**Kick-off: automatic fraction collector**

Protein labs run chromatography columns for hours, and somebody has to stay and change tubes. We want a benchtop fraction collector that shares a column's outflow among 160 test tubes by time, by drop count or by detector peak.

**What it must work with**
- Test tubes 15 x 100 mm, 12 ml, rimless.
- Silicone hose from the column, 3 mm outside and 1 mm bore, with water-like buffer at up to 0.5 bar.
- A detector signal of 1 to 80 mV, and a pump that stops on a contact.
- 220 V, 50 Hz, through an IEC 60320 C13 cord. Rated power is 20 W.

**Targets**
- Everything, including what moves during a run, stays within 440 mm width, 600 mm depth and 420 mm height. Leads and hose must fit in that depth too.
- 9 kg with empty tubes in place.
- From one tube to the next in 0.5 s at most, with the flow stopped on the way.
- A sleeve that catches the outlet with 5 N must not leave it off its aim.
- A spill among the tubes stops the run and stays away from the electrics. Salt buffer will be spilled and wiped up every week.
- A 12 mm test finger must not reach the drives.
- The operator can read the machine and stop it at any moment of a run.
- Tubes that stand loaded between runs are kept free of dust.

**Making it**
We will build 600 a year. We are a small instrument maker: assembly is by hand at benches, and this volume will carry a few plastics moulds but no stamping dies.

Please come back with a layout, the reasons for it, and a verdict on each target above.

The designer's answer:

**What 160 tubes ask for**

At 18 mm pitch, 20 tubes fit across the width. Eight rows at 22 mm make up 160, in two equal racks of 10 x 8. The tube centres cover 346 x 154 mm. Sixteen columns by ten rows would be narrower, but each extra row costs its pitch twice, in tray and in travel. That layout needs about 583 mm of depth and leaves 17 mm for the leads.

The tubes hold 1.92 kg of liquid and weigh 1.36 kg themselves. The outlet carries only a hose. So the tubes should stand still and the outlet should move.

A 45-degree seat centres each tube's round end, and the mouth can lean 1.6 mm. The mouth's radius is 6.7 mm and a drop's about 2 mm, which leaves some 3 mm for aiming errors.

**Why the post makes both moves**

A moving tray would shift over 3 kg of open tubes at every row change. Run forward, it would cover the controls. Run backward, it would uncover the deck that keeps spills off the electrics.

A post that slides sideways with a swinging arm needs no rearward travel. But an arm that covers 154 mm of depth by swinging stands at least 154 mm to one side over the last row. The outermost tube then wants the post 327 mm off centre, and the width allowed ends at 220. The arm would have to change sides in mid-row, which takes seconds against the 0.5 s allowed.

So the arm points straight ahead. A carriage inside the housing moves it sideways, and a boom on that carriage pushes the post out to the rear. The controls sit on a sloping console in front of the tray, where the arm never reaches.

**Traverse**

The carriage is a milled aluminium beam on two MGN12 guides, 120 mm apart. At the last row about 0.73 kg hangs some 165 mm behind the rear guide. That lifts the front one with 0.73 x 9.81 x 165 / 120 = 10 N, which profile guides take in either direction.

A Tr8x8 screw drives it through a 40:20 belt, so one motor turn gives 16 mm and a full step 0.08 mm. At 120 mm/s the motor turns at 450 rpm and gives about 0.12 N m. With 55 % efficiency that is 0.12 x 2π / 0.016 x 0.55 = 26 N. Accelerating 1 kg at 2 m/s² takes 2 N, and I allow 10 N with friction. The nut floats 0.35 mm each way on shoulder screws, so it carries no side load.

**Row drive without a moving motor**

A row motor on the carriage would add 230 g and a lead that flexes at every tube. Instead, the boom is a stainless gear rack, 20 x 8 mm, and its pinion is as long as the traverse. The rack slides along the teeth and stays in mesh, and both motors stand on one fixed bracket.

The belt gives 2:1 onto a 9 mm pitch radius: 0.15 x 2 / 0.009 x 0.85 = 28 N at 100 mm/s, to move about 0.73 kg. A full step is 0.14 mm.

The boom hangs 183 mm from its guide block to the post. Under the teeth 5.75 mm of height remains, so I = 317 mm⁴. Sleeve, post and arm, some 4.6 N, bend it 4.6 x 183³ / (3 x 193,000 x 317) = 0.15 mm.

**An arm that comes back to its aim**

The dust cover lifts off only when the arm is out of the way, so the post must slide and turn by hand. One degree moves the outlet 3.5 mm, and friction clamping alone would lose the tube. A thumb screw with a cone point therefore finds a V-groove along the post at any height. At 0.3 N m it presses with about 375 N. At 4 mm radius that holds 1.5 N m, against 5 N x 0.2 m = 1 N m from the snagged sleeve.

The sleeve is turned once at set-up, until the nozzle is over the tubes, and then clamped from below. At its lowest the post stands on the bottom of the bore, and the head clears the tubes by 5 mm.

**Stopping and counting the liquid**

A pinch valve touches only the hose's outside, so the liquid inside never wets it. A pot solenoid pulls a button down until 1.7 mm is left for two 1 mm walls, a squeeze of 15 %. I estimate 15 to 20 N for that and over 30 N from the closed magnet. The coil takes 8 W to pull in and 1 W to hold.

Below the nozzle, drops fall through a glass tube, and an infrared beam counts them from outside it. The nozzle pulls out by its collar for cleaning.

**Spills and fingers**

The tray's floor falls to a sump with two stainless electrodes. One millilitre stands about 0.9 mm deep there and joins them. Spring contacts carry the signal through the deck, so the tray still lifts off; a lifted tray gives the same alarm. One unbroken film covers display and keys. Below the guides, the steel bridge roofs the mains parts.

The boom leaves through a rear slot. Extruded guards narrow it to 9.5 mm, 0.75 mm above and below the boom, and strip brushes close the rest. A 12 mm finger stops more than 10 mm short of the pinion.

**Five moulds, and the rest from sheet and bar**

At 600 a year I spend moulds on housing, tray, rack, arm shell and keypad. The housing is flame-retardant ABS. Its mould opens square to the console, so its sides are drafted along that direction. One polypropylene rack serves both places, turned round.

The chassis is sheet of 1.5 and 2 mm, laser-cut and folded, with clinch nuts. Base plate, side plates, rear panel and slot cover are aluminium; bridge and motor bracket are galvanised steel. Folded sheets vary, so slotted shims under the bridge set the pinion's backlash and free the nut. The dust cover is laser-cut acrylic with a turned knob. Outlet, post and boom are stainless. Motors, guides, screw, belts, bearings, supply and connectors are bought.

The aluminium base sags little. Its middle carries about 7 N over 350 mm: 5 x 7 x 350³ / (384 x 70,000 x 67) = 0.8 mm, and the screw heads below stand 4.9 mm off the bench. At the rear a foot stands 60 mm inside the side plate's screws and bears up to 35 N. With the base's lip, I is about 600 mm⁴, so the side plates sink 35 x 60² x (3 x 240 + 2 x 60) / (6 x 70,000 x 600) = 0.4 mm. Tubes and drives both stand on these plates, so the aim stays.

**Leads, assembly and service**

Only two leads move, for the valve and the drop counter. They hang in loops behind the post and plug into the rear panel. Each socket has its own pin count.

Supply and main board go onto the base first, then the right side plate, the motors and the rear panel. The harness is plugged while the chassis is open. The bridge comes complete with guides, carriage and boom. Then follow the pinion, belts, left plate, guards, housing, tray and arm. Two side screws release the housing, and a new belt goes on after the left plate is drawn off.

**Verdict on each target**

The model doesn't yet have the changes that the test finger asks for: it still has the open rack teeth, and the present boom and arm without the finger room behind the guard.

- **160 tubes:** met. The axes work over 346 x 154 mm, with 1 mm to spare at each end.
- **Size:** met for the machine, to be tested for leads and hose. Width is 394 mm, height 375 with the arm raised. Depth is 495 with the boom fully out. That leaves 105 mm behind the arm for the loops, less what the test finger's remedy takes.
- **9 kg:** not shown yet, to be weighed. With base plate, side plates, rear panel and slot cover in steel, 2.27 kg of it, the machine would weigh 9.84 kg. Aluminium of the same thickness saves 2.27 x (1 - 2.7 / 7.85) = 1.49 kg, which makes 8.35 kg. That leaves 0.65 kg, or 7 %, for errors and for what the test finger's remedy adds, which has to be worked out before release.
- **0.5 s:** to be tested. The worst step is 22 mm at 100 mm/s: 0.22 s, plus 0.05 s for ramps and about 0.06 s for the valve. The firmware fills the rows in alternate directions, because a full return takes 2.9 s.
- **Flow stopped at 0.5 bar:** to be tested, with the hose's life under the button. About 200 mm of hose lies after the valve, so some 0.16 ml of each fraction goes into the next tube. Without power the valve opens, and a pump that runs on would overfill the tube. The relay must therefore be wired to stop the pump when power fails, which isn't settled yet.
- **5 N snag:** met by calculation for the present arm, if the thumb screw is properly tightened. To be worked out again for the longer arm that the test finger asks for: 1.5 N m holds 5 N only up to 0.3 m.
- **20 W:** to be tested. The 24 V line can peak at 1.1 A, or 26 W, so the firmware keeps valve pull-in and motor moves apart. The C13 cord fits the C14 inlet, and the supply is a 230 V type, which suits 220 V.
- **Detector and pump:** an amplifier and a relay contact are provided; the 1 to 80 mV range and the drop count are to be tested.
- **Spill:** detection and sealing are to be tested with salt buffer. Resistance to weekly salt isn't shown: the slot guards and the sleeve are bare aluminium, and the valve's shell is plated free-cutting steel. Their finishes have to be settled before release and go through the same test.
- **Test finger:** met for the drives inside, missed for the rack's own teeth. At the last rows up to 133 mm of rack teeth lie open behind the machine, because the post stands on the same bar. The returning post can also press a finger against the guard, with 47 N at most. Before release the teeth must be covered, and the returned post must leave 25 mm free for a finger on top of the room that this cover takes. Both take depth from the loops and lengthen boom and arm, so the boom's bend and the head's clearance over tubes, cover and knob have to be worked out again.
- **Reading and stopping:** met. The centre key stops a run and is never covered.
- **Dust:** met. A 30 mm finger hole at the cover's front would lie partly over the two middle tubes of the front row, so the cover is closed and lifts by a glued-on knob. The knob is 12 mm high, because the drop tube passes 17 mm above the cover.

design.py (build123d, millimetres) builds the pieces and their assembly, and ends with product, the parts list, where each made piece names the folder of its shop programs. Its other words: bodies: what moves as one, the first standing still; joins: how the copies of a body hold; joints: a tree, each at 0 in the pose drawn; after: joints that move first; holds_by: the pair that keeps a setting, or hand, or load; loose: taken away before the rest moves; stops: copies that meet at the end of a range; couples: gears, screws, belts and cables; springs: their two ends; cables: drawn only; order: each copy with the way it comes from, and how far; show: about six seconds of the product at work; comes_out: pulls right out; bends: pressed aside as the other moves; in_place: wound, tied or threaded where it sits; carries: the load of its use; yearly: how many are made in a year; spec: the ratings, loads, sizes and flows of such a product; turn: leaves its place by turning; drives: what moves each axis; tools: tool points with their payload; unit: two parts of one bought reducer or screw. Part 1 of 4:

FILE: design.py
"""Fraction collector: a drop head that runs sideways, and fore and aft, over a standing tray of 160 tubes."""
from math import acos, asin, cos, degrees, pi, radians, sin, sqrt, tan

from build123d import *


# Tubes and racks
TUBE_D, TUBE_L, TUBE_WALL = 15, 100, 0.8  # rimless test tube 15 x 100, 12 ml
COLUMNS, ROWS, PITCH_X, PITCH_Y = 10, 8, 18, 22
RACK_X, RACK_L, RACK_W, RACK_H, RACK_WALL = 92, 183, 176, 28, 2
CELL_D, CUP_D, CELL_DRAFT = 15.2, 18.6, 0.55
CELL_FLOOR, SEAT_D, DRAIN_D = 3, 11.6, 7.6  # a cone of 45 degrees centres the tube's round end
WINDOW_W, WINDOW_H, WINDOW_Z, END_WINDOW_ROW = 7.5, 16.5, 15.5, 6
LUG_X, LUG_W, LUG_OUT, LUG_H = 41, 10, 5, 5
CELL_XS = [(k - (COLUMNS - 1) / 2) * PITCH_X for k in range(COLUMNS)]
CELL_YS = [(k - (ROWS - 1) / 2) * PITCH_Y for k in range(ROWS)]

# Housing
WIDTH, DEPTH, WALL, EDGE_R = 390, 210, 3, 3.5
FLOOR_Z, DECK_Z, CONSOLE_Z, CHIN_Y = 8, 124.5, 96, -145
BOW = 10  # the whole front stands this much further forward in the middle
BOW_R = ((WIDTH / 2) ** 2 + BOW**2) / (2 * BOW)
BOW_Y, BOW_ANGLE = BOW_R - DEPTH / 2 - BOW, 2 * degrees(asin(WIDTH / 2 / BOW_R))
CONSOLE_L, CONSOLE_SLOPE = 67, 28.5
SIDE_DRAFT = 0.55  # the sides lean enough to leave the mould
NOSE_Y = -DEPTH / 2 - CONSOLE_L * cos(radians(CONSOLE_SLOPE))
NOSE_Z = CONSOLE_Z - CONSOLE_L * sin(radians(CONSOLE_SLOPE))
PANEL_RECESS = 1.1
CONSOLE = Plane(Location((0, NOSE_Y - BOW, NOSE_Z), (CONSOLE_SLOPE, 0, 0))).offset(-PANEL_RECESS)  # the flat that takes the overlay
SIDE_SCREW_Y, SIDE_SCREW_Z, SIDE_HOLE_D = 2, 116.5, 2.9
SOUND_HOLE_X, SOUND_HOLE_Z, SOUND_HOLE_D = 26, 55, 2.5
DECK_RIB_YS, REAR_BEVEL = (-20, 30), 2.4
KERB_INSETS, KERB_H, KERB_LEAN = (2.7, 7), 2.5, 32  # the tray's skirt drops over this kerb, bow to the front only

# Console: x across, v up the slope from the nose
PANEL_V, PANEL_DEPTH = CONSOLE_L / 2, 9.6  # depth of display and key board
OVERLAY_L, OVERLAY_W, OVERLAY_R, OVERLAY_T = 162, 50, 5, 0.3
CARRIER_T, EMBOSS, EMBOSS_H, EMBOSS_SLOPE, KEY_AIR = 0.25, 12, 0.6, 30, 0.05  # the film's adhesive carrier, and its pillow over each key
DISPLAY_X, VIEW_L, VIEW_W = -26, 63, 22
BEZEL_L, BEZEL_W, DISPLAY_HOLES = 69, 28, (76, 36)  # graphic module 122 x 32 on a board of 84 x 44
KEYS_X, KEY, KEY_R, KEY_PITCH, KEY_PLAY, KEYPAD_D = 45, 11, 2, 14.5, 0.5, 46
KEY_SPOTS = [(0, 0), (KEY_PITCH, 0), (-KEY_PITCH, 0), (0, KEY_PITCH), (0, -KEY_PITCH)]
KEY_BOARD, KEY_BOARD_HOLES = (52, 46), (43, 36)
BOARD_T, BOSS_D, PILOT_D = 1.6, 5, 1.75  # bosses for 2.2 mm tapping screws

# Tray and cover
LEDGE_Z, RIM_Z, TRAY_WALL, SEAM_R = 145, 146.5, 2.5, 0.6
POCKET_L, POCKET_W, POCKET_Z, NOTCH_PLAY, POCKET_LEAD = 368, 176.6, 142, 0.6, 2
RACK_LEDGE, SUMP, SUMP_AT, SUMP_Z = 6, (44, 26), (0, -58), DECK_Z + TRAY_WALL  # the floor falls to a sump over the leak board
ELECTRODE, ELECTRODE_HEAD, ELECTRODE_PITCH, ELECTRODE_SUNK = (4, 5), (7.5, 1), 12, 0.1  # two stand in the sump, where a spill wets them
CONTACT_D, CONTACT_PITCH, CONTACT_WELL_D = 2, 3.6, 8  # two spring contacts reach each one's head through the deck
ELECTRODE_SPOTS = [(SUMP_AT[0] + side * ELECTRODE_PITCH / 2, SUMP_AT[1]) for side in (-1, 1)]
ELECTRODE_Z = DECK_Z + ELECTRODE_SUNK + ELECTRODE_HEAD[1]
COVER_H, COVER_T, COVER_R = 106, 3, 1.5
COVER_KNOB = (24, 30, 12)  # across its foot, across its top, and its height; the drop tube passes 17 above the cover

# Chassis, all of it
THIN, THICK, FLAG_T = 1.5, 2, 1  # sheets; each is bent at a radius of its thickness
M3_CLOSE, M3_CLEAR, M4_CLEAR, M5_CLEAR, M3_HEAD = 3.2, 3.4, 4.5, 5.5, 6.5
CLINCH_HOLE, STUD_HOLE = {2.5: 4.2, 3: 4.2, 4: 5.4}, 4  # clinch nuts by their thread, and the M4 clinch stud
BASE_W, BASE_FRONT, REAR_Y, BASE_LIP = 385, -141, 101, 12
BASE_TOP = FLOOR_Z + THIN
SIDE_X, SIDE_FRONT, SIDE_TOP, TAB, TAB_HOLE_X, TAB_END = 189.5, -101, 121.4, 17.5, 180.5, 8
SIDE_OUT = SIDE_X + THICK
BASE_SCREW_YS, PANEL_SCREW_ZS, DRIVER_HOLE = (-85, 0, 85), (22, 48), 6
FEET = [(-165, -128), (165, -128), (-120, 88), (120, 88)]
PANEL_W, SLOT_LOW, SLOT_HIGH, SLOT_LIP = 384, 89, 100, 12  # the gear rack runs out between rear panel and slot cover
SEAL_W, SEAL_T, SEAL_GAP = 8, 2, 1.4  # a sponge strip between bridge and rear panel
BRIDGE_W, BRIDGE_FRONT, BRIDGE_REAR, BRIDGE_Z, BRIDGE_LIP = 378, -90, REAR_Y - SEAL_GAP, 58, 12  # it parts the drives from the mains
BRIDGE_TOP = BRIDGE_Z + THIN
BRIDGE_SHIM, BRIDGE_SHIM_T = (16, 12), 0.5  # the four packs are made up, from 0.1 to 0.9, until at each end the nut is free and the gear rack has its backlash
SHELF_Z = BRIDGE_Z - BRIDGE_SHIM_T
SHELF_W, SHELF_IN, SHELF_HOLE_IN, WINDOW_TOP, BLOCK_ROOM = 19, 6.5, 9.5, 75, 15  # the shelves lie so far inboard of the rails
BELT_NOTCH, ROW_NOTCH_Y = (9, 24), 77

# Guards and brushes of the rear slot: heights from the slot's edge, all of it
GUARD_D, GUARD_WALL, GUARD_LEG, GUARD_ROOF, GUARD_DRIP, GUARD_H = 7.5, 1.5, 2, 10, 2.5, 16.5
GUARD_MOUTH, GUARD_THROAT, GUARD_R = 9.5, 2.4, 0.5  # the mouth stops a finger, and the throat lets the bristles out
GUARD_TAP, GUARD_HOLE_AT, GUARD_HOLE_XS = 3, 13, (-TAB_HOLE_X, -60, 60, TAB_HOLE_X)
BRUSH_BACK, BRUSH_PLAY, BRISTLE_L, BRISTLE_T = (3, 4), 0.1, 10, 1
BRUSH_OUT, BRUSH_ROOT = GUARD_WALL + BRUSH_PLAY + BRUSH_BACK[0] / 2, BRISTLE_L - (SLOT_HIGH - SLOT_LOW) / 2
SLOT_SCREW_Z = SLOT_HIGH + GUARD_HOLE_AT

# Machined pieces: edge break, lead-in, play of a slip fit and of a tenon; blind threads as (size, depth, drill, drilled depth)
BREAK, LEAD_IN, SLIP, SNUG = 0.5, 0.4, 0.1, 0.05
CARRIAGE_TAP, SLEEVE_TAP, POST_TAP, VALVE_TAP, PLUNGER_TAP = (3, 10, 2.5, 12), (5, 13, 4.2, 16), (4, 11, 3.3, 14), (4, 9, 3.3, 12), (4, 11, 3.3, 13.5)

# Motors: NEMA 17 face
MOTOR_W, MOTOR_L, MOTOR_HOLES, MOTOR_PILOT, SHAFT_D, SHAFT_L, SHAFT_FLAT = 42, 34, 31, 22, 5, 14, 2

# Belt drives: GT2, 4 wide, at the left end of both axes, all of it
BELT_PITCH, BELT_W, SMALL_TEETH, LARGE_TEETH, BELT_L, ROW_BELT_L = 2, 4, 20, 40, 134, 204
PULLEY_L, PULLEY_RIM, PULLEY_HUB_D, PULLEY_SET = 13, 0.8, 14, 10
JOURNAL_D, COLLAR_D, SHIM = 5, 7, 0.5
BEARING_D, BEARING_W, BEARING_RIM, BEARING_SEAT = 13, 4, 1, 12.99  # flanged ball bearing F695, pressed into an M7 seat
BEARING_X = SIDE_X - BEARING_RIM
PULLEY_X = SHIM - BEARING_X
BELT_SPAN, ROW_BELT_SPAN = [round((free + sqrt(free**2 - 2 * (BELT_PITCH * (LARGE_TEETH - SMALL_TEETH) / pi) ** 2)) / 4, 1)
                            for free in (length - BELT_PITCH * (SMALL_TEETH + LARGE_TEETH) / 2 for length in (BELT_L, ROW_BELT_L))]
MOTOR_X, BRACKET_REAR, BRACKET_TOP, BRACKET_FOOT, BRACKET_SCREW_X, TENSION = -170.5, 95, 56, 24, -157, 2
BRACKET_FEET = ((-30, -16), (30, 51))

# Linear guides: rail as (width, height, length, depth of its counterbores); block as (width, length, height, top over the rail's foot, holes, their depth)
RAIL, BLOCK, RAIL_PITCH, RAIL_HOLES = (12, 8, 382, 4.5), (27, 34.7, 10, 13, (20, 15), 3.5), 25, 15  # MGN12C
ROW_RAIL, ROW_BLOCK, ROW_RAIL_PITCH, ROW_RAIL_HOLES = (9, 6.5, 195, 3.5), (20, 40, 8, 10, (15, 16), 3), 20, 10  # MGN9H

# Traverse axis, all of it
RAIL_YS, LEAD_Y, LEAD_Z = (-73, 47), 7, 70.5
MOTOR_Z = LEAD_Z - BELT_SPAN
LEAD_D, LEAD = 8, 8  # lead screw Tr8x8, four starts
NUT_D, NUT_L, NUT_FLANGE, NUT_FLANGE_T, NUT_HOLES, NUT_HOLE_D = 10.2, 10, 22, 3.5, 16, 3.5  # T8 nut, its flange flatted
NUT_TAP, NUT_SHOULDER, NUT_SCREW_HEAD, NUT_SCREW_THREAD = 2, (2.8, 4), (5, 1.4), 3.1  # shoulder screws DIN 923: on them the nut floats 0.35 each way across the lead screw
NUT_BORE, NUT_SPOT_D, NUT_END_PLAY = 11.2, 3, 0.1
NUT_SPOT_DEEP = NUT_SHOULDER[1] - NUT_FLANGE_T - NUT_END_PLAY
NUT_X, NUT_POCKET, NUT_POCKET_R, RECESS_W = 5.5, (24, 12), 3, 26
CARRIAGE_W, CARRIAGE_Z, BEAM_H, GUIDE_RIB, BOSS_FRONT, BOSS_Z = 25, BRIDGE_TOP + BLOCK[3], 8, 1, -9, 62
BOSS_REAR = RAIL_YS[1] - BLOCK[0] / 2  # the rear block lies against it
WAIST_X, WAIST_YS, RIB_YS, BLOCK_GRIP = -5, (-89, 63), (-90, 84), 5
OVERTRAVEL, BUFFER, BUFFER_AT = 1, (8, 3), (-22, 77)
REACH_X = RACK_X + CELL_XS[-1] + OVERTRAVEL

# Row axis, with the head over the front row, all of it
ROW_X, ROW_BLOCK_Y, ROW_TRAVEL = 4, -80, CELL_YS[-1] - CELL_YS[0]  # the guide lies so far right of the post, clear of the belts
ROW_RAIL_Y, ROW_RAIL_Z = ROW_BLOCK_Y + ROW_TRAVEL / 2, CARRIAGE_Z + BEAM_H
ROW_PAD, UPSTAND_T, UPSTAND_TOP = (16, 6, 1.5), 3, 88
UPSTAND_GAP = ROW_TRAVEL + ROW_BLOCK[1] + 2 * (OVERTRAVEL + ROW_PAD[2])
GEAR_RACK_W, GEAR_RACK_H, GEAR_RACK_FRONT, GEAR_RACK_REAR, GEAR_RACK_Z, NOTCH = 20, 8, -92, 136, ROW_RAIL_Z + ROW_BLOCK[3], (6, 4.5)
GEAR_RACK_TOP, GEAR_RACK_R = GEAR_RACK_Z + GEAR_RACK_H, 0.8
MODULE, PINION_TEETH, RACK_TEETH, RACK_TEETH_BEHIND, BACKLASH = 1, 18, 54, 2, 0.1
PITCH_R = MODULE * PINION_TEETH / 2
PINION_Y, PINION_Z, PINION_ENDS = 82, GEAR_RACK_TOP - MODULE + PITCH_R, (PULLEY_X + PULLEY_L, BEARING_X - 1)
ROW_MOTOR_Y = 74
ROW_MOTOR_Z = PINION_Z - round(sqrt(ROW_BELT_SPAN**2 - (PINION_Y - ROW_MOTOR_Y) ** 2), 1)

# Home switches and flags
SWITCH_HOLES, SWITCH_EAR, SWITCH_H = 19, 2.5, 10
SWITCH_TAP, SWITCH_WASHER = 2, 0.3  # M2 screws leave a switch half a millimetre to be set each way
FLAG_W, FLAG_FOOT, FLAG_BLADE, FLAG_HOLES, FLAG_HOLE_AT = 20, 15, 8, 12, 10.5
X_SWITCH_AT, ROW_SWITCH_AT = (-180, -35), (-97, GEAR_RACK_TOP + THIN / 2)
ROW_FLAG, ROW_FLAG_Y, ROW_BLADE = (21, 16), -92, (16, 7)

# Post
POST_X, POST_Y, POST_D, POST_L, POST_TOP = -14, 123, 10, 129, 290.5
POST_TENON, POST_TENON_H, LOWER, RAISE = 8, 3, 21, 18
VEE_DEEP, VEE_L = 1.5, 56  # the thumb screw's cone finds this groove, and the head points straight ahead
SLEEVE_D, SLEEVE_L, SLEEVE_NECK, SLEEVE_BORE, CLAMP_Z = 20, 107, (14, 12), 10.05, 192  # the neck clears the slot's guard
SLEEVE_SEAT, SLEEVE_SPIGOT_H = (8, 2.5), 2  # the sleeve is turned in this seat until the nozzle is over the tubes, and its screw then clamps it
DRAG_RING, DRAG_GROOVE, DRAG_Z = (9.5, 1.5), (12.5, 2), 199  # its drag carries the loosened arm
SLEEVE_Z = GEAR_RACK_TOP - SLEEVE_SPIGOT_H
SLEEVE_DEEP = SLEEVE_Z + SLEEVE_L - (POST_TOP - POST_L - LOWER)

# Arm: its origin is on the post's axis in the top of the bar, and it falls toward the head
ARM_Z, ARM_FALL = 298.5, 4.5
ARM = Location((POST_X, POST_Y, ARM_Z), (ARM_FALL, 0, 0))
UPRIGHT = Rot(-ARM_FALL, 0, 0)
ARM_W, ARM_H, ARM_WALL, ARM_FRONT, ARM_TAIL, ARM_NOSE_R, ARM_TAIL_R = 26, 11, 2, -224, 43, 11, 8
HEAD_H, HEAD_TOP_END, HEAD_FOOT_END, HEAD_BLEND = 22, -164, -159, 5
NOZZLE_Y, TURRET_D, TURRET_H, GRIP_H = -199.5, 12, 8, 4  # the turret's top is the nozzle's collar
NOZZLE_D, NOZZLE_SEAT_D, NOZZLE_TIP_D, NOZZLE_TIP_L, NOZZLE_BORE = 7.4, 7.7, 2.5, 6, 1
BARB_D, BARB_NECK_D, BARB_NECK_L, BARB_L = 2, 1.7, 2, 4.5
O_RING, GROOVE_D, GROOVE_W, GROOVE_Z = (5, 1.5), 5.2, 2, 10  # the ring is squeezed by a fifth
NOZZLE_Z, NOZZLE_TOP = HEAD_H - NOZZLE_TIP_L, NOZZLE_TIP_L + TURRET_H + GRIP_H
GLASS_D, GLASS_WALL, GLASS_L, GLASS_Y, GLASS_SOCKET, GLASS_WEB = 12, 1, 34, NOZZLE_Y - 1.2, (14.6, 4), 4.2  # the drops fall through glass, plumb in its middle
HOSE_D, HOSE_BORE, HOSE_HOLE_Y, LEAD_SLOT_Y = 3, 1, 36, 25
SPINE_W, SPINE_H, SPINE_FRONT, SPINE_REAR = 15, 8, -152, 9
SPINE_HOLES, SPINE_HOLE_D = [(0, -145), (0, -85)], 5.3  # they take the shell's bosses
SPACER_D, SPACER_H, SPACER_Z = 8, 3, -2.4  # the post screw clamps the spine, not the shell
LID_T, LID_PLAY, LID_SCREWS = 1, 0.25, [*SPINE_HOLES, (0, 14)]
VALVE_LEAD, DROP_LEAD, VALVE_EXIT, DROP_EXIT_Y = 3.5, 2.5, (3.5, 30), -11  # the leads, and where they leave the lid
DROP_BOARD, DROP_BOARD_Y, DROP_BOARD_Z, DROP_BOARD_HOLE_YS, DROP_HOLE_D = (20, 44), 8, 9.6, (-10, 11), GLASS_D + 0.4

# Valve: heights from the foot of its stem
VALVE_Y, VALVE_Z, VALVE_D, VALVE_STEM_D, VALVE_FLOOR, VALVE_TOP = -20, 293.5, 33, 14, 18.5, 44.5
CAP_H, CAP_R, BUTTON_D, BUTTON_H, BUTTON_R = 10, 1.5, 14, 5.5, 4
VALVE_SPIGOT, VALVE_BORE, COIL_Z, POLE_D, POLE_T, POLE_NECK = (10, 2.5), 28, 22.5, 29, 3, (16, 5)
PLUNGER_D, STROKE, BUTTON_STEM_D, SPRING_POCKET = 12, 2, 9, (6, 8)
BUTTON_EYE_D, BUTTON_EYE_ROOF = 5.5, 0.1  # the hose is threaded through the stem, and has room there to spread
CAP_HOLE_D, VALVE_LEAD_D, VALVE_LEAD_AT, VALVE_SCREW_POCKET = BUTTON_STEM_D + 0.3, 5, (-6.5, 8), 8.5
PINCH_GAP, PINCH_R = 1.7, 1  # the plunger seats when the hose's two walls are squeezed by 15 %, between rounded edges
PLUNGER_L = VALVE_TOP + POLE_NECK[1] - COIL_Z - STROKE
SPRING_D, SPRING_WIRE, SPRING_COILS, SPRING_FREE = 5.4, 0.4, 8, 15
SPRING_FITTED = SPRING_POCKET[1] + STROKE

# Electrics, all of it
MAIN_BOARD, MAIN_BOARD_AT, STANDOFF_H = (160, 100), (-35, -62), 8
MAIN_BOARD_HOLES = [(x, y) for x in (-75, 0, 75) for y in (-45, 45)]
MAIN_BOARD_Z = BASE_TOP + STANDOFF_H
PLUGS = {"supply": (73, 28), "traverse motor": (-73, 26), "traverse home": (-73, -28), "row motor": (-14, -43), "row home": (34, -43),
         "display": (-48, -42), "keys": (57, -43), "leak": (16, -43), "detector": (-58, 43), "pump": (-20, 43), "drop": (24, 43), "valve": (50, 43)}
LEAK_PLUG_X, DROP_PLUG_Y, LEAK_LEAD, CLIP_H = -15, 23, 2.5, 2.8
SUPPLY, SUPPLY_AT, SUPPLY_HOLES = (51, 78, 28), (110, -15), 55
INLET_AT, INLET_CUT, INLET_HOLES = (140, 39), (27.5, 31.5), 36  # IEC 60320 C14 with fuse drawer
ROCKER_AT, ROCKER_CUT = (100, 39), (19.2, 13)
SOCKET_XS, SOCKET_Z, SOCKET_D = {"detector": -93, "pump": -55, "drop": 15, "valve": 45}, 39, 12  # GX12
SOCKET_PINS = {"pump": 2, "valve": 3, "drop": 4, "detector": 5}  # so that no plug fits another's socket
EARTH_AT, PANEL_EARTH_AT = (160, 45), (70, 32)
LUG_T, LUG_REACH, EARTH_WASHER, EARTH_NUT = 0.8, 11, 0.6, 3.2

BOTTOM = (Align.CENTER, Align.CENTER, Align.MIN)
TOP = (Align.CENTER, Align.CENTER, Align.MAX)
FLIP = Rot(180, 0, 0)
CUT = Mode.SUBTRACT


def grid(size):
    """The four corners of a hole pattern."""
    return [(sx * size[0] / 2, sy * size[1] / 2) for sx in (-1, 1) for sy in (-1, 1)]


def below(spots, z):
    return [Pos(x, y, z) * FLIP for x, y in spots]


def above(spots, z):
    return [Pos(x, y, z) for x, y in spots]


def axis_at(point, way, across=None):
    """A place whose z points along way."""
    return Plane(origin=point, x_dir=across, z_dir=way).location


def pin(d, h, draft=1, mode=Mode.ADD):
    """A drafted boss or core pin, d across at its root."""
    Cone(d / 2, d / 2 - h * tan(radians(draft)), h, align=BOTTOM, mode=mode)


def bore(d, depth):
    """A flat-ended hole, down from the current places."""
    Cylinder(d / 2, depth, align=TOP, mode=CUT)


def blind(d, depth, drill, drilled):
    """A tapped blind hole with the point of its drill, down from the current places."""
    bore(d, depth)
    bore(drill, drilled)
    with Locations(Pos(0, 0, -drilled) * FLIP):
        Cone(drill / 2, 0, drill / 2 / tan(radians(59)), align=BOTTOM, mode=CUT)


def turned(points):
    """The solid of a half section of (radius, z) points."""
    with BuildPart() as part:
        with BuildSketch(Plane.XZ):
            Polygon(*points, align=None)
        revolve(axis=Axis.Z)
    return part.part


def flange(root, outward, toward, length, t, leg):
    """A square bend and its leg. root: the middle of the line on the outer face where the flat ends."""
    plane = Plane(root, outward, Vector(outward).cross(Vector(toward)))
    with BuildPart() as part:
        with BuildSketch(plane):
            with Locations((0, 2 * t)):
                Circle(2 * t)
                Circle(t, mode=CUT)
            Rectangle(2 * t, 2 * t, align=Align.MIN, mode=Mode.INTERSECT)
            with Locations((t, 2 * t)):
                Rectangle(t, leg - 2 * t, align=Align.MIN)
        extrude(amount=length / 2, both=True)
    return part.part


# ---------------------------------------------------------------- housing and console

def side_face(hand, inset=0):
    """A side of the housing, drafted along the console's normal, which is the way the mould opens."""
    normal = Vector(hand * cos(radians(SIDE_DRAFT)), 0, 0) + CONSOLE.z_dir * sin(radians(SIDE_DRAFT))
    return Plane((hand * (WIDTH / 2 - inset), -DEPTH / 2, DECK_Z), z_dir=normal)


def side_x(y, z):
    face = side_face(1)
    return face.origin.X - (face.z_dir.Y * (y - face.origin.Y) + face.z_dir.Z * (z - face.origin.Z)) / face.z_dir.X


def housing_body(inset=0):
    """The housing's skin, or with an inset the room in it, open below and behind."""
    past = 10
    chin = Vector(CHIN_Y - NOSE_Y, FLOOR_Z - NOSE_Z).normalized()
    with BuildPart() as part:
        with BuildSketch(Plane.YZ.shift_origin((0, -BOW, 0))) as profile:
            Polygon((DEPTH, FLOOR_Z + chin.Y * past), (DEPTH, DECK_Z), (-DEPTH / 2, DECK_Z), (-DEPTH / 2, CONSOLE_Z),
                    (NOSE_Y, NOSE_Z), (CHIN_Y + chin.X * past, FLOOR_Z + chin.Y * past), align=None)
            if inset:
                offset(amount=-inset, kind=Kind.INTERSECTION)
            fillet(profile.vertices().sort_by_distance((-DEPTH / 2, CONSOLE_Z))[0], 1.5 + inset)
            fillet(profile.vertices().sort_by(Axis.X)[0], EDGE_R + 1 - inset)
        bow = Axis((0, BOW_Y, 0), (0, 0, 1))
        revolve(profile.sketch.rotate(bow, -BOW_ANGLE), bow, 2 * BOW_ANGLE)
        for hand in (1, -1):
            split(bisect_by=side_face(hand, inset), keep=Keep.BOTTOM)
        front = [e for e in part.edges() if abs(e.center().X) > WIDTH / 4 and e.center().Y < -DEPTH / 4]
        fillet(front, max(EDGE_R - inset, 1))
        if not inset:
            split(bisect_by=Plane.XY.offset(FLOOR_Z))
            split(bisect_by=Plane.XZ.offset(-DEPTH / 2))
            fillet([e for e in part.faces().sort_by(Axis.Z)[-1].edges() if e.center().Y < DEPTH / 2 - 1], SEAM_R)
            split(bisect_by=Plane((0, DEPTH / 2, DECK_Z - REAR_BEVEL), z_dir=-CONSOLE.y_dir.rotate(Axis.X, 1)))  # the bevel that takes the gate
    return part.part


def kerb():
    """It locates the tray, and keeps what runs under the tray off the deck's edges."""
    (outer, inner), lean = KERB_INSETS, KERB_H * tan(radians(KERB_LEAN))
    with BuildPart() as part:
        loft([bowed_plan(outer, 4, DECK_Z), bowed_plan(outer + lean, 4 - lean, DECK_Z + KERB_H)], ruled=True)
        loft([bowed_plan(inner, 1, DECK_Z), bowed_plan(inner - lean, 1 + lean, DECK_Z + KERB_H)], ruled=True, mode=CUT)
    return part.part


def housing_skin():
    with BuildPart() as part:
        add(housing_body())
        with BuildSketch(CONSOLE.offset(2)):
            with Locations((0, PANEL_V)):
                RectangleRounded(OVERLAY_L + 0.8, OVERLAY_W + 0.8, OVERLAY_R + 0.4)
        extrude(amount=-2, taper=3, mode=CUT)  # the flat for the overlay
        add(kerb())
    return part.part


def make_housing(drilled=True):
    behind = CONSOLE.offset(-WALL)
    with BuildPart() as part:
        add(housing_skin())
        add(housing_body(WALL), mode=CUT)
        # Ribs under the deck
        for y in DECK_RIB_YS:
            with BuildSketch(Plane((0, y, DECK_Z - WALL / 2), (1, 0, 0), -CONSOLE.z_dir)):
                Rectangle(2 * SIDE_X - 30, 2)
            extrude(amount=10, taper=1)
        # Pads behind the side screws
        for hand in (1, -1):
            with BuildSketch(Plane((hand * (SIDE_OUT + 1.1), SIDE_SCREW_Y - 3, DECK_Z - WALL / 2), (1, 0, 0), -CONSOLE.z_dir)):
                Rectangle(2, 5)
            extrude(amount=11, taper=0.6)
        # Backing that keeps the full wall behind the overlay
        with BuildSketch(CONSOLE.offset(-1.5)):
            with Locations((0, PANEL_V)):
                RectangleRounded(OVERLAY_L + 4, OVERLAY_W + 4, 7)
        extrude(amount=1.5 - WALL, taper=15)
        # Window and key holes
        with BuildSketch(behind.offset(-0.5)):
            with Locations((DISPLAY_X, PANEL_V)):
                RectangleRounded(BEZEL_L + 1, BEZEL_W + 1, 0.8)
            with Locations((KEYS_X, PANEL_V)), Locations(*KEY_SPOTS):
                RectangleRounded(KEY + KEY_PLAY + 0.3, KEY + KEY_PLAY + 0.3, 2.3)
        extrude(amount=WALL + 1, taper=2, mode=CUT)
        # Bosses for the display and the key board
        with Locations(*console_screws(WALL / 2)):
            with Locations(FLIP):
                pin(BOSS_D + 0.3, PANEL_DEPTH - WALL / 2)
        with Locations(*console_screws(PANEL_DEPTH)):
            pin(PILOT_D, PANEL_DEPTH - 2.4, 0.5, CUT)
        if drilled:
            with Locations(*side_holes()):
                bore(SIDE_HOLE_D, 8)
            with Locations(sound_hole()):
                Cylinder(SOUND_HOLE_D / 2, 3 * WALL, mode=CUT)
            with Locations(*above(ELECTRODE_SPOTS, DECK_Z)):
                bore(CONTACT_WELL_D, WALL)
    return part.part


def console_screws(depth):
    spots = [(DISPLAY_X + x, PANEL_V + v) for x, v in grid(DISPLAY_HOLES)] + [(KEYS_X + x, PANEL_V + v) for x, v in grid(KEY_BOARD_HOLES)]
    return [CONSOLE.location * Pos(x, v, -depth) for x, v in spots]


def side_holes():
    return [axis_at((hand * (WIDTH / 2 + 3), SIDE_SCREW_Y, SIDE_SCREW_Z), (hand, 0, 0)) for hand in (1, -1)]


def sound_hole():
    y = CHIN_Y - BOW + (NOSE_Y - CHIN_Y) * (SOUND_HOLE_Z - FLOOR_Z) / (NOSE_Z - FLOOR_Z)
    return axis_at((SOUND_HOLE_X, y, SOUND_HOLE_Z), (0, FLOOR_Z - NOSE_Z, NOSE_Y - CHIN_Y))


def overlay_plan():
    with BuildSketch() as sketch:
        with Locations((0, PANEL_V)):
            RectangleRounded(OVERLAY_L, OVERLAY_W, OVERLAY_R)
    return sketch.sketch


def pillows(z, grow=0):
    """The five embossed keys, standing on a height."""
    with BuildPart() as part:
        with BuildSketch(Plane.XY.offset(z)):
            with Locations((KEYS_X, PANEL_V)), Locations(*KEY_SPOTS):
                RectangleRounded(EMBOSS + 2 * grow, EMBOSS + 2 * grow, KEY_R + (EMBOSS - KEY) / 2 + grow)
        extrude(amount=EMBOSS_H, taper=90 - EMBOSS_SLOPE)
    return part.part


PILLOW_GROW = OVERLAY_T * tan(radians(EMBOSS_SLOPE / 2))


def make_overlay():
    """One unbroken clear film over display and keys, so that the console can be splashed and wiped."""
    with BuildPart() as part:
        extrude(overlay_plan(), amount=OVERLAY_T)
        add(pillows(OVERLAY_T, PILLOW_GROW))
        add(pillows(0), mode=CUT)
    return part.part


def make_overlay_carrier():
    """Adhesive on both faces: it seals the film to the housing all round, and leaves window and keys free."""
    with BuildPart() as part:
        with BuildSketch():
            add(overlay_plan())
            with Locations((DISPLAY_X, PANEL_V)):
                RectangleRounded(VIEW_L, VIEW_W, 1, mode=CUT)
            with Locations((KEYS_X, PANEL_V)), Locations(*KEY_SPOTS):
                RectangleRounded(EMBOSS, EMBOSS, KEY_R + (EMBOSS - KEY) / 2, mode=CUT)
        extrude(amount=CARRIER_T)
    return part.part


def make_keypad():
    """A silicone mat with five keys that reach up into the film's pillows; its rim stands on the key board and its nubs over the switches."""
    mat, proud = 1, CARRIER_T + EMBOSS_H - KEY_AIR
    with BuildPart() as part:
        Cylinder(KEYPAD_D / 2, PANEL_DEPTH - WALL, align=TOP)  # mat and rim
        with Locations((0, 0, -mat)):
            bore(KEYPAD_D - 3, PANEL_DEPTH)
            with Locations(*KEY_SPOTS):
                Cylinder(1.75, 0.3, align=TOP)
        with BuildSketch():
            with Locations(*KEY_SPOTS):
                RectangleRounded(KEY, KEY, KEY_R)
        extrude(amount=WALL + proud)
        fillet(part.edges().group_by(Axis.Z)[-1], 0.8)
    return part.part


# ---------------------------------------------------------------- tray, racks and cover

def bowed_plan(inset, corner, z=0):
    """The plan of tray and cover."""
    with BuildSketch(Plane.XY.offset(z)) as sketch:
        with Locations((0, DEPTH / 2 - inset)):
            Rectangle(WIDTH - 2 * inset, DEPTH + 2 * BOW, align=(Align.CENTER, Align.MAX))
        with Locations((0, BOW_Y)):
            Circle(BOW_R - inset, mode=Mode.INTERSECT)
        fillet(sketch.vertices(), corner)
    return sketch.sketch


def pocket_outline(grow, z):
    """The tray's pocket with the notches for the racks' lugs."""
    with BuildSketch(Plane.XY.offset(z)) as sketch:
        RectangleRounded(POCKET_L + 2 * grow, POCKET_W + 2 * grow, 2 + grow)
        with Locations(*[(hand * RACK_X + x, -hand * RACK_W / 2) for hand in (1, -1) for x in (-LUG_X, LUG_X)]):
            RectangleRounded(LUG_W + NOTCH_PLAY + 2 * grow, 2 * LUG_OUT + NOTCH_PLAY + 2 * grow, 1 + grow)
    return sketch.sketch


def tray_funnel(down):
    """The floor inside the ledge that the racks stand on."""
    with BuildPart() as part:
        with BuildSketch(Plane.XY.offset(POCKET_Z - down)):
            RectangleRounded(POCKET_L - 2 * RACK_LEDGE + down, POCKET_W - 2 * RACK_LEDGE + down, 8)
        with BuildSketch(Plane.XY.offset(SUMP_Z - down)):
            with Locations(SUMP_AT):
                RectangleRounded(SUMP[0] + down, SUMP[1] + down, 8)
        loft(ruled=True)
    return part.part


def tray_shell():
    under, channel, mouth, draft = POCKET_Z - TRAY_WALL, LEDGE_Z - 2, RIM_Z - POCKET_LEAD, 0.05
    with BuildPart() as part:
        extrude(bowed_plan(-0.5, EDGE_R + 0.5, LEDGE_Z), amount=DECK_Z - LEDGE_Z, taper=1.5)
        fillet(part.edges().group_by(Axis.Z)[0], SEAM_R)
        extrude(bowed_plan(TRAY_WALL, 1.5, DECK_Z), amount=channel - DECK_Z, taper=0.6, mode=CUT)
        # The lip that locates the cover
        extrude(bowed_plan(COVER_T + 0.5, 2, LEDGE_Z), amount=RIM_Z - LEDGE_Z, taper=10)
        # The pocket, with a lead-in for the racks
        extrude(pocket_outline(TRAY_WALL + 0.2, channel), amount=under - channel, taper=1.5)
        add(tray_funnel(TRAY_WALL))
        loft([pocket_outline(0, POCKET_Z), pocket_outline(draft, mouth), pocket_outline(draft + POCKET_LEAD, RIM_Z)], ruled=True, mode=CUT)
        add(tray_funnel(0), mode=CUT)
    return part.part


def make_tray():
    with BuildPart() as part:
        add(tray_shell())
        # Seats of the electrodes, with play for their epoxy
        with Locations(*above(ELECTRODE_SPOTS, DECK_Z)):
            pin(ELECTRODE_HEAD[0] + 2 * SLIP, ELECTRODE_Z - DECK_Z, mode=CUT)
            pin(ELECTRODE[0] + 2 * SLIP, TRAY_WALL, mode=CUT)
    return part.part


def rack_skin():
    with BuildPart() as part:
        with BuildSketch():
            RectangleRounded(RACK_L, RACK_W, 4.5)
            with Locations(*[(sx * RACK_L / 2, y + PITCH_Y / 2) for sx in (-1, 1) for y in CELL_YS[:-1]]):
                Polygon((-0.8, 0), (0, -1.2), (0.8, 0), (0, 1.2), align=None, mode=CUT)  # the lines between the rows
        extrude(amount=RACK_H, taper=0.6)
        with BuildSketch():
            with Locations((-LUG_X, -RACK_W / 2), (LUG_X, -RACK_W / 2)):
                RectangleRounded(LUG_W, 2 * LUG_OUT, 1)
        extrude(amount=LUG_H, taper=1)
    return part.part


def rack_cells():
    """The 80 cells with their seats and drains."""
    top, seat_foot = CELL_D / 2 + (RACK_H - CELL_FLOOR) * tan(radians(CELL_DRAFT)), CELL_FLOOR - (SEAT_D - DRAIN_D) / 2
    cell = turned([(0, 0), (DRAIN_D / 2, 0), (DRAIN_D / 2, seat_foot), (SEAT_D / 2, CELL_FLOOR), (CELL_D / 2, CELL_FLOOR), (top, RACK_H), (0, RACK_H)])
    with BuildPart() as part:
        with Locations(*[(x, y) for x in CELL_XS for y in CELL_YS]):
            add(cell)
    return part.part


def rack_hollows():
    """What is cored out from below, between the rows of cups."""
    deep = RACK_H - RACK_WALL
    with BuildPart() as channel:
        with BuildSketch():
            Rectangle(RACK_L - 7, PITCH_Y - 10)
        extrude(amount=deep, taper=0.6)
        with Locations(*[(x, side * PITCH_Y / 2) for x in CELL_XS for side in (-1, 1)]):
            pin(CUP_D, deep, -0.6, CUT)
    with BuildPart() as part:
        with Locations(*[(0, y + PITCH_Y / 2) for y in CELL_YS[:-1]]):
            add(channel.part)
        with Locations(*[(x + PITCH_X / 2, side * (RACK_W / 2 - 4)) for x in CELL_XS[:-1] for side in (-1, 1)]):
            pin(4.2, deep, 0.6)
        with Locations(*grid((RACK_L - 7, RACK_W - 7))):
            pin(3, deep, 0.6)
        with BuildSketch():
            with Locations((-LUG_X, -RACK_W / 2 - 1.5), (LUG_X, -RACK_W / 2 - 1.5)):
                Rectangle(LUG_W - 2 * RACK_WALL, 3)
        extrude(amount=LUG_H - RACK_WALL, taper=1)
    return part.part


def rack_windows(way, out=1):
    """The windows on the side that looks along way, reaching out past its face."""
    if way[1]:
        spots, size = [(x, way[1] * (RACK_W / 2 + out)) for x in CELL_XS], (WINDOW_H, WINDOW_W)
    else:
        spots, size = [(RACK_L / 2 + out, CELL_YS[END_WINDOW_ROW])], (WINDOW_H - 2, WINDOW_W - 2)
    more = 2 * out * tan(radians(2))
    with BuildPart() as window:
        with BuildSketch():
            SlotOverall(size[0] + more, size[1] + more)
        extrude(amount=out + 7, taper=2)
    with BuildPart() as part:
        with Locations(*[axis_at((x, y, WINDOW_Z), -Vector(way), (0, 0, 1)) for x, y in spots]):
            add(window.part)
    return part.part


RACK_SIDES = ((0, -1, 0), (0, 1, 0), (1, 0, 0))


def make_tube_rack():
    with BuildPart() as part:
        add(rack_skin())
        add(rack_cells(), mode=CUT)
        add(rack_hollows(), mode=CUT)
        for way in RACK_SIDES:
            add(rack_windows(way), mode=CUT)
    return part.part


def make_cover_top():
    with BuildPart() as part:
        extrude(bowed_plan(0, COVER_R + 0.5), amount=COVER_T)
        fillet(part.edges().group_by(Axis.Z)[-1], COVER_R)
    return part.part


def make_cover_knob():
    """It widens upward, so that fingers hold it."""
    foot, top, h = COVER_KNOB[0] / 2, COVER_KNOB[1] / 2, COVER_KNOB[2]
    return turned([(0, 0), (foot, 0), (top, h - BREAK), (top - BREAK, h), (0, h)])


def make_cover_front():
    with BuildPart() as part:
        with BuildSketch():
            with BuildLine():
                arcs = [CenterArc((0, BOW_Y), r, -90 - BOW_ANGLE / 2, BOW_ANGLE) for r in (BOW_R, BOW_R - COVER_T)]
                for end in (0, 1):
                    Line(arcs[0] @ end, arcs[1] @ end)
            make_face()
        extrude(amount=COVER_H - COVER_T, dir=(0, 0, 1))
    return part.part


def make_cover_back():
    with BuildPart() as part:
        Box(WIDTH, COVER_H - COVER_T, COVER_T, align=(Align.CENTER, Align.MIN, Align.MIN))
    return part.part


def make_cover_end_wall():
    with BuildPart() as part:
        Box(DEPTH - 2 * COVER_T, COVER_H - COVER_T, COVER_T, align=(Align.CENTER, Align.MIN, Align.MIN))
    return part.part


# ---------------------------------------------------------------- chassis

INBOARD = dict(zip(RAIL_YS, (1, -1)))
BASE_SCREWS = [(hand * TAB_HOLE_X, y) for hand in (-1, 1) for y in BASE_SCREW_YS]
BRACKET_SCREWS = [(BRACKET_SCREW_X, sum(foot) / 2) for foot in BRACKET_FEET]
BRIDGE_SCREWS = [(hand * TAB_HOLE_X, y + way * SHELF_HOLE_IN) for hand in (-1, 1) for y, way in INBOARD.items()]
PANEL_SCREWS = [(hand * TAB_HOLE_X, z) for hand in (-1, 1) for z in (*PANEL_SCREW_ZS, SLOT_SCREW_Z)]
GUARD_SCREWS = [(x, SLOT_LOW - GUARD_HOLE_AT) for x in GUARD_HOLE_XS] + [(x, SLOT_SCREW_Z) for x in GUARD_HOLE_XS[1:-1]]  # the upper guard's ends share the slot cover's screws
SUPPLY_SCREWS = [(SUPPLY_AT[0], SUPPLY_AT[1] + side * SUPPLY_HOLES / 2) for side in (-1, 1)]
STANDOFFS = [(MAIN_BOARD_AT[0] + x, MAIN_BOARD_AT[1] + y) for x, y in MAIN_BOARD_HOLES]
MOTOR_SCREWS, MOTOR_SPOTS = grid((MOTOR_HOLES, MOTOR_HOLES)), [(LEAD_Y, MOTOR_Z), (ROW_MOTOR_Y, ROW_MOTOR_Z)]
DRIVER_HOLES = [(y + dy, z + dz) for y, z in MOTOR_SPOTS for dy, dz in MOTOR_SCREWS]  # to tension the belts
SHAFT_SPOTS = [(LEAD_Y, LEAD_Z), (PINION_Y, PINION_Z)]
RAIL_HOLE_XS = [(k - (RAIL_HOLES - 1) / 2) * RAIL_PITCH for k in range(RAIL_HOLES)]
RAIL_SCREWS = [(x, y) for y in RAIL_YS for x in RAIL_HOLE_XS[1::2]]
INLET_SCREWS = [(INLET_AT[0] + side * INLET_HOLES / 2, INLET_AT[1]) for side in (-1, 1)]
X_SWITCH_SCREWS = [(X_SWITCH_AT[0], X_SWITCH_AT[1] + side * SWITCH_HOLES / 2) for side in (-1, 1)]
ROW_SWITCH_SCREWS = [(ROW_SWITCH_AT[0], ROW_SWITCH_AT[1] + side * SWITCH_HOLES / 2) for side in (-1, 1)]


def holes(spots, d):
    """Round holes in the current sketch."""
    with Locations(*spots):
        Circle(d / 2, mode=CUT)


def make_base_plate():
    rear = REAR_Y - 2 * THIN
    with BuildPart() as part:
        with BuildSketch(Plane.XY.offset(FLOOR_Z)) as sketch:
            with BuildLine():
                Polyline((BASE_W / 2, BASE_FRONT), (BASE_W / 2, rear), (-BASE_W / 2, rear), (-BASE_W / 2, BASE_FRONT))
                ThreePointArc((-BASE_W / 2, BASE_FRONT), (0, BASE_FRONT - BOW + 0.5), (BASE_W / 2, BASE_FRONT))
            make_face()
            fillet(sketch.vertices().group_by(Axis.Y)[0], 2)
            holes(BASE_SCREWS + BRACKET_SCREWS, M4_CLEAR)
            holes(SUPPLY_SCREWS + STANDOFFS, M3_CLEAR)
            holes(FEET, CLINCH_HOLE[4])
            holes([EARTH_AT], STUD_HOLE)
            with Locations((62, SUPPLY_AT[1])), GridLocations(0, 10, 1, 8):
                SlotOverall(24, 3, mode=CUT)  # air inlet
        extrude(amount=THIN)
        add(flange((0, rear, FLOOR_Z), (0, 1, 0), (0, 0, 1), 2 * (SIDE_OUT - TAB) - 6, THIN, BASE_LIP))
    return part.part


def side_plate(hand):
    low, rear, root = BASE_TOP + 2 * THICK, REAR_Y - 2 * THICK, SHELF_Z - 2 * THICK
    inward, x = (-hand, 0, 0), hand * SIDE_OUT
    with BuildPart() as part:
        with BuildSketch(Plane.YZ.offset(hand * SIDE_X)):
            Polygon((SIDE_FRONT, low), (rear, low), (rear, SIDE_TOP), (SIDE_FRONT, SIDE_TOP), align=None)
            holes(SHAFT_SPOTS, BEARING_SEAT)
            holes([(SIDE_SCREW_Y, SIDE_SCREW_Z)], CLINCH_HOLE[2.5])
            for spot, size in (((-50, 34), (60, 22)), ((-12, 97), (130, 22))):
                with Locations(spot):
                    RectangleRounded(*size, 8, mode=CUT)
            # Windows for the ends of the guides; a shelf for the bridge is lanced from each
            near, far = SHELF_IN - SHELF_W / 2, SHELF_IN + SHELF_W / 2
            window = [(-BLOCK_ROOM, WINDOW_TOP), (-BLOCK_ROOM, BRIDGE_Z), (near - THICK, BRIDGE_Z), (near - THICK, root - 1), (near, root - 1), (near, root),
                      (far, root), (far, root - 1), (far + THICK, root - 1), (far + THICK, WINDOW_TOP)]
            for y, way in INBOARD.items():
                Polygon(*[(y + way * u, z) for u, z in window[::way]], align=None, mode=CUT)
            if hand < 0:
                holes(ROW_SWITCH_SCREWS, SWITCH_TAP)
                holes(DRIVER_HOLES, DRIVER_HOLE)
        extrude(amount=hand * THICK)
        add(flange((x, (SIDE_FRONT + rear - 2) / 2, low), (0, 0, -1), inward, rear - 2 - SIDE_FRONT, THICK, TAB))
        for y, way in INBOARD.items():
            add(flange((x, y + way * SHELF_IN, root), (0, 0, 1), inward, SHELF_W, THICK, TAB))
        for first, last in (PANEL_SCREW_ZS, (SLOT_SCREW_Z, SLOT_SCREW_Z)):
            add(flange((x, rear, (first + last) / 2), (0, 1, 0), inward, last - first + 2 * TAB_END - 1, THICK, TAB))
        with Locations(*[(hand * TAB_HOLE_X, y, BASE_TOP + THICK) for y in BASE_SCREW_YS]):
            bore(CLINCH_HOLE[4], THICK)
        with Locations(*above(BRIDGE_SCREWS, SHELF_Z), *[axis_at((u, REAR_Y, z), (0, 1, 0)) for u, z in PANEL_SCREWS]):
            bore(CLINCH_HOLE[3], THICK)
    return part.part


def make_left_side_plate():
    return side_plate(-1)


def make_right_side_plate():
    return side_plate(1)


def make_bridge():
    """Carries the guides, and roofs supply, main board and mains terminals; its lips lead a spill to the ends."""
    front, rear = BRIDGE_FRONT + 2 * THIN, BRIDGE_REAR - 2 * THIN
    with BuildPart() as part:
        with BuildSketch(Plane.XY.offset(BRIDGE_Z)):
            with Locations((0, (front + rear) / 2)):
                Rectangle(BRIDGE_W, rear - front)
            holes(BRIDGE_SCREWS, M3_CLEAR)
            holes(RAIL_SCREWS, CLINCH_HOLE[3])
            holes(X_SWITCH_SCREWS, SWITCH_TAP)
            with Locations(X_SWITCH_AT):
                RectangleRounded(7, 11, 1, mode=CUT)  # the switch's lead passes with its plug
            with Locations((-BRIDGE_W / 2, LEAD_Y), (-BRIDGE_W / 2, ROW_NOTCH_Y)):
                RectangleRounded(2 * BELT_NOTCH[0], BELT_NOTCH[1], 2, mode=CUT)
        extrude(amount=THIN)
        for y, way in ((front, -1), (rear, 1)):
            add(flange((0, y, BRIDGE_Z), (0, way, 0), (0, 0, 1), BRIDGE_W, THIN, BRIDGE_LIP))
    return part.part


def make_rear_panel():
    with BuildPart() as part:
        with BuildSketch(Plane.XZ.offset(-REAR_Y - THIN)):
            with Locations((0, (FLOOR_Z + SLOT_LOW) / 2)):
                RectangleRounded(PANEL_W, SLOT_LOW - FLOOR_Z, 2)
            holes([(x, z) for x, z in PANEL_SCREWS if z < SLOT_LOW] + INLET_SCREWS, M3_CLEAR)
            holes([(x, z) for x, z in GUARD_SCREWS if z < SLOT_LOW], GUARD_TAP)
            holes([(x, SOCKET_Z) for x in SOCKET_XS.values()], SOCKET_D + 0.2)
            holes([PANEL_EARTH_AT], STUD_HOLE)
            with Locations(INLET_AT):
                RectangleRounded(*INLET_CUT, 1, mode=CUT)
            with Locations(ROCKER_AT):
                Rectangle(*ROCKER_CUT, mode=CUT)
            with Locations((-20, SOCKET_Z), (-128, SOCKET_Z)), GridLocations(7, 0, 6, 1):
                SlotOverall(28, 3, rotation=90, mode=CUT)  # air outlets, far from the mains
        extrude(amount=THIN)
    return part.part


def make_slot_cover():
    """Shuts off the pinion, and props the deck's rear edge."""
    high = SIDE_TOP - 2 * THIN
    with BuildPart() as part:
        with BuildSketch(Plane.XZ.offset(-REAR_Y - THIN)):
            with Locations((0, (SLOT_HIGH + high) / 2)):
                RectangleRounded(PANEL_W, high - SLOT_HIGH, 2)
            holes([(x, z) for x, z in PANEL_SCREWS if z > SLOT_HIGH], M3_CLEAR)
            holes([(x, z) for x, z in GUARD_SCREWS if z > SLOT_HIGH], GUARD_TAP)
        extrude(amount=THIN)
        add(flange((0, REAR_Y + THIN, high), (0, 0, 1), (0, -1, 0), 2 * (SIDE_OUT - TAB) - 4, THIN, SLOT_LIP))
    return part.part


def guard_section():
    """x runs out from the sheet, y away from the slot's edge."""
    lip, under, floor = (GUARD_MOUTH - SLOT_HIGH + SLOT_LOW) / 2, BRUSH_ROOT - BRUSH_PLAY - GUARD_WALL, BRUSH_ROOT + BRUSH_BACK[1] / 2
    with BuildSketch() as sketch:
        Polygon((0, under), (GUARD_D - GUARD_WALL, under), (GUARD_D - GUARD_WALL, lip), (GUARD_D, lip), (GUARD_D, GUARD_ROOF - GUARD_DRIP), (GUARD_D - GUARD_DRIP, GUARD_ROOF),
                (GUARD_LEG, GUARD_ROOF), (GUARD_LEG, GUARD_H), (0, GUARD_H), align=None)
        fillet([v for v in sketch.vertices() if v.X > GUARD_LEG or v.Y > GUARD_ROOF], GUARD_R)
        # The groove for the brush
        with Locations((BRUSH_OUT, floor)):
            RectangleRounded(BRUSH_BACK[0] + 2 * BRUSH_PLAY, BRUSH_BACK[1] + 2 * BRUSH_PLAY, 0.3, mode=CUT)
            Rectangle(GUARD_THROAT, floor - under, align=(Align.CENTER, Align.MAX), mode=CUT)
    return sketch.sketch


GUARD_HOLES = [axis_at((GUARD_LEG, GUARD_HOLE_AT, z), (1, 0, 0)) for z in GUARD_HOLE_XS]

def make_slot_guard():
    """One above and one below the slot. Each holds a brush, and their lips keep fingers from the pinion;
    the upper one sheds drips, and the lower one is a gutter with open ends."""
    with BuildPart() as part:
        extrude(guard_section(), amount=PANEL_W / 2, dir=(0, 0, 1), both=True)
        with Locations(*GUARD_HOLES):
            bore(M3_CLEAR, GUARD_LEG)
    return part.part


def make_motor_bracket():
    """Carries both motors, in slots that tension their belts."""
    low, out, front = BASE_TOP + 2 * THICK, MOTOR_X - THICK, BRACKET_FEET[0][0]
    with BuildPart() as part:
        with BuildSketch(Plane.YZ.offset(out)) as sketch:
            Polygon((front, low), (BRACKET_REAR, low), (BRACKET_REAR, BRACKET_TOP), (front, BRACKET_TOP), align=None)
            fillet(sketch.vertices().group_by(Axis.Y)[-1], 3)
            with Locations(*MOTOR_SPOTS):
                SlotCenterToCenter(TENSION, MOTOR_PILOT + 0.2, rotation=90, mode=CUT)
                with Locations(*MOTOR_SCREWS):
                    SlotCenterToCenter(TENSION, M3_CLEAR, rotation=90, mode=CUT)
        extrude(amount=THICK)
        for start, end in BRACKET_FEET:
            add(flange((out, (start + end) / 2, low), (0, 0, -1), (1, 0, 0), end - start, THICK, BRACKET_FOOT))
        with Locations(*[(x, y, BASE_TOP + THICK) for x, y in BRACKET_SCREWS]):
            bore(CLINCH_HOLE[4], THICK)
    return part.part


def make_home_flag():
    with BuildPart() as part:
        with BuildSketch():
            with Locations((2 * FLAG_T, 0)):
                Rectangle(FLAG_FOOT - 2 * FLAG_T, FLAG_W, align=(Align.MIN, Align.CENTER))
            holes([(FLAG_HOLE_AT, side * FLAG_HOLES / 2) for side in (-1, 1)], M3_CLEAR)
        extrude(amount=FLAG_T)
        add(flange((2 * FLAG_T, 0, 0), (-1, 0, 0), (0, 0, 1), FLAG_W, FLAG_T, FLAG_BLADE))
    return part.part


# ---------------------------------------------------------------- traverse axis

BLOCK_SCREWS = [(x, y + dy) for y in RAIL_YS for dy, x in grid(BLOCK[4])]
NUT_SCREWS = [(LEAD_Y + side * NUT_HOLES / 2, LEAD_Z) for side in (-1, 1)]
FLAG_SCREWS = [(side * FLAG_HOLES / 2, X_SWITCH_AT[1] + FLAG_T / 2 - FLAG_HOLE_AT) for side in (-1, 1)]
NUT_SEATS = [axis_at((NUT_X, y, z), (-1, 0, 0)) for y, z in NUT_SCREWS]
ROW_RAIL_HOLE_YS = [(k - (ROW_RAIL_HOLES - 1) / 2) * ROW_RAIL_PITCH for k in range(ROW_RAIL_HOLES)]
ROW_RAIL_SCREWS = [(ROW_X, ROW_RAIL_Y + y) for y in ROW_RAIL_HOLE_YS if abs(ROW_RAIL_Y + y - LEAD_Y) > NUT_POCKET[0] / 2]
UPSTAND_YS = [ROW_RAIL_Y + side * UPSTAND_GAP / 2 for side in (-1, 1)]
CARRIAGE_ENDS = (UPSTAND_YS[0] - UPSTAND_T, UPSTAND_YS[1] + UPSTAND_T)
RIB_X = ROW_X + ROW_RAIL[0] / 2


def make_carriage():
    """A beam across both guide blocks, which carries the row's rail. Its origin is straight ahead of the post, on the floor."""
    (front, rear), (first, last), half = CARRIAGE_ENDS, UPSTAND_YS, CARRIAGE_W / 2
    with BuildPart() as part:
        with BuildSketch(Plane.YZ):
            Polygon((front, CARRIAGE_Z), (BOSS_FRONT, CARRIAGE_Z), (BOSS_FRONT, BOSS_Z), (BOSS_REAR, BOSS_Z), (BOSS_REAR, CARRIAGE_Z), (rear, CARRIAGE_Z),
                    (rear, UPSTAND_TOP), (last, UPSTAND_TOP), (last, ROW_RAIL_Z), (first, ROW_RAIL_Z), (first, UPSTAND_TOP), (front, UPSTAND_TOP), align=None)
        extrude(amount=half, both=True)
        # The rib that the rail lies against
        with Locations((RIB_X, RIB_YS[0], ROW_RAIL_Z)):
            Box(half - RIB_X, RIB_YS[1] - RIB_YS[0], GUIDE_RIB, align=Align.MIN)
        # On the left: room for the home switch's lead, the screw's pulley and the row's belt
        for x, start, end in ((WAIST_X, front, WAIST_YS[0]), (0, LEAD_Y - RECESS_W / 2, LEAD_Y + RECESS_W / 2), (WAIST_X, WAIST_YS[1], rear)):
            with Locations((x, start, BOSS_Z)):
                Box(CARRIAGE_W, end - start, UPSTAND_TOP - BOSS_Z, align=(Align.MAX, Align.MIN, Align.MIN), mode=CUT)
        # Seat of the lead nut, which bears along the screw only
        with BuildSketch(Plane.YZ):
            with Locations((LEAD_Y, LEAD_Z)):
                RectangleRounded(*NUT_POCKET, NUT_POCKET_R)
        extrude(amount=NUT_X, mode=CUT)
        with BuildSketch(Plane.YZ):
            with Locations((LEAD_Y, LEAD_Z)):
                Circle(NUT_BORE / 2)
            with Locations(*NUT_SCREWS):
                Circle(NUT_TAP / 2)
        extrude(amount=half, mode=CUT)
        with Locations(*NUT_SEATS):
            bore(NUT_SPOT_D, NUT_SPOT_DEEP)
        with Locations(*[(x, y, ROW_RAIL_Z + GUIDE_RIB) for x, y in BLOCK_SCREWS]):
            CounterBoreHole(M3_CLEAR / 2, M3_HEAD / 2, BEAM_H + GUIDE_RIB - BLOCK_GRIP)
        with Locations(*[(x, y, ROW_RAIL_Z) for x, y in ROW_RAIL_SCREWS + FLAG_SCREWS]):
            blind(*CARRIAGE_TAP)
    return part.part


# ---------------------------------------------------------------- row axis

def pinion_outline():
    """Involute teeth, 20 degrees; a tooth points along +x."""
    base, tip, root = PITCH_R * cos(radians(20)), PITCH_R + MODULE, PITCH_R - 1.25 * MODULE
    involute = lambda r: tan(acos(base / r)) - acos(base / r)
    half = lambda r: (pi * MODULE / 2 - BACKLASH) / (2 * PITCH_R) + involute(PITCH_R) - involute(max(r, base))
    spot = lambda r, a: (r * cos(a), r * sin(a))
    radii, step = [base + (tip - base) * k / 4 for k in range(5)], 2 * pi / PINION_TEETH
    with BuildSketch() as sketch:
        with BuildLine():
            for a in (k * step for k in range(PINION_TEETH)):
                Line(spot(root, a - half(root)), spot(base, a - half(base)))
                Spline(*[spot(r, a - half(r)) for r in radii])
                ThreePointArc(spot(tip, a - half(tip)), spot(tip, a), spot(tip, a + half(tip)))
                Spline(*[spot(r, a + half(r)) for r in reversed(radii)])
                Line(spot(base, a + half(base)), spot(root, a + half(root)))
                ThreePointArc(spot(root, a + half(root)), spot(root, a + step / 2), spot(root, a + step - half(root)))
        make_face()
    return sketch.sketch


SHAFT_END, SHAFT_BREAK, FLAT_L = BEARING_X + BEARING_W, 0.3, 5


def set_screw_flat():
    with Locations((SHAFT_FLAT, 0, PULLEY_X + PULLEY_SET)):
        Box(JOURNAL_D, JOURNAL_D, FLAT_L, align=(Align.MIN, Align.CENTER, Align.CENTER), mode=CUT)


def make_pinion():
    """As long as the traverse, so that the gear rack slides along it and stays in mesh. Its journals run in F695 bearings."""
    (left, right), r = PINION_ENDS, JOURNAL_D / 2
    with BuildPart() as part:
        add(turned([(0, -SHAFT_END), (r - SHAFT_BREAK, -SHAFT_END), (r, SHAFT_BREAK - SHAFT_END), (r, right), (COLLAR_D / 2, right), (COLLAR_D / 2, BEARING_X),
                    (r, BEARING_X), (r, SHAFT_END - SHAFT_BREAK), (r - SHAFT_BREAK, SHAFT_END), (0, SHAFT_END)]))
        extrude(pinion_outline().moved(Pos(0, 0, left)), amount=right - left, dir=(0, 0, 1))
        set_screw_flat()
    return part.part


GEAR_GAP_YS = [PINION_Y + (k + 1 + RACK_TEETH_BEHIND - RACK_TEETH) * pi * MODULE for k in range(RACK_TEETH)]
FLAG_PAIR, SUNK_PAIR = [[(x, ROW_BLOCK_Y + y) for x, y in grid(ROW_BLOCK[4]) if y * side > 0] for side in (-1, 1)]
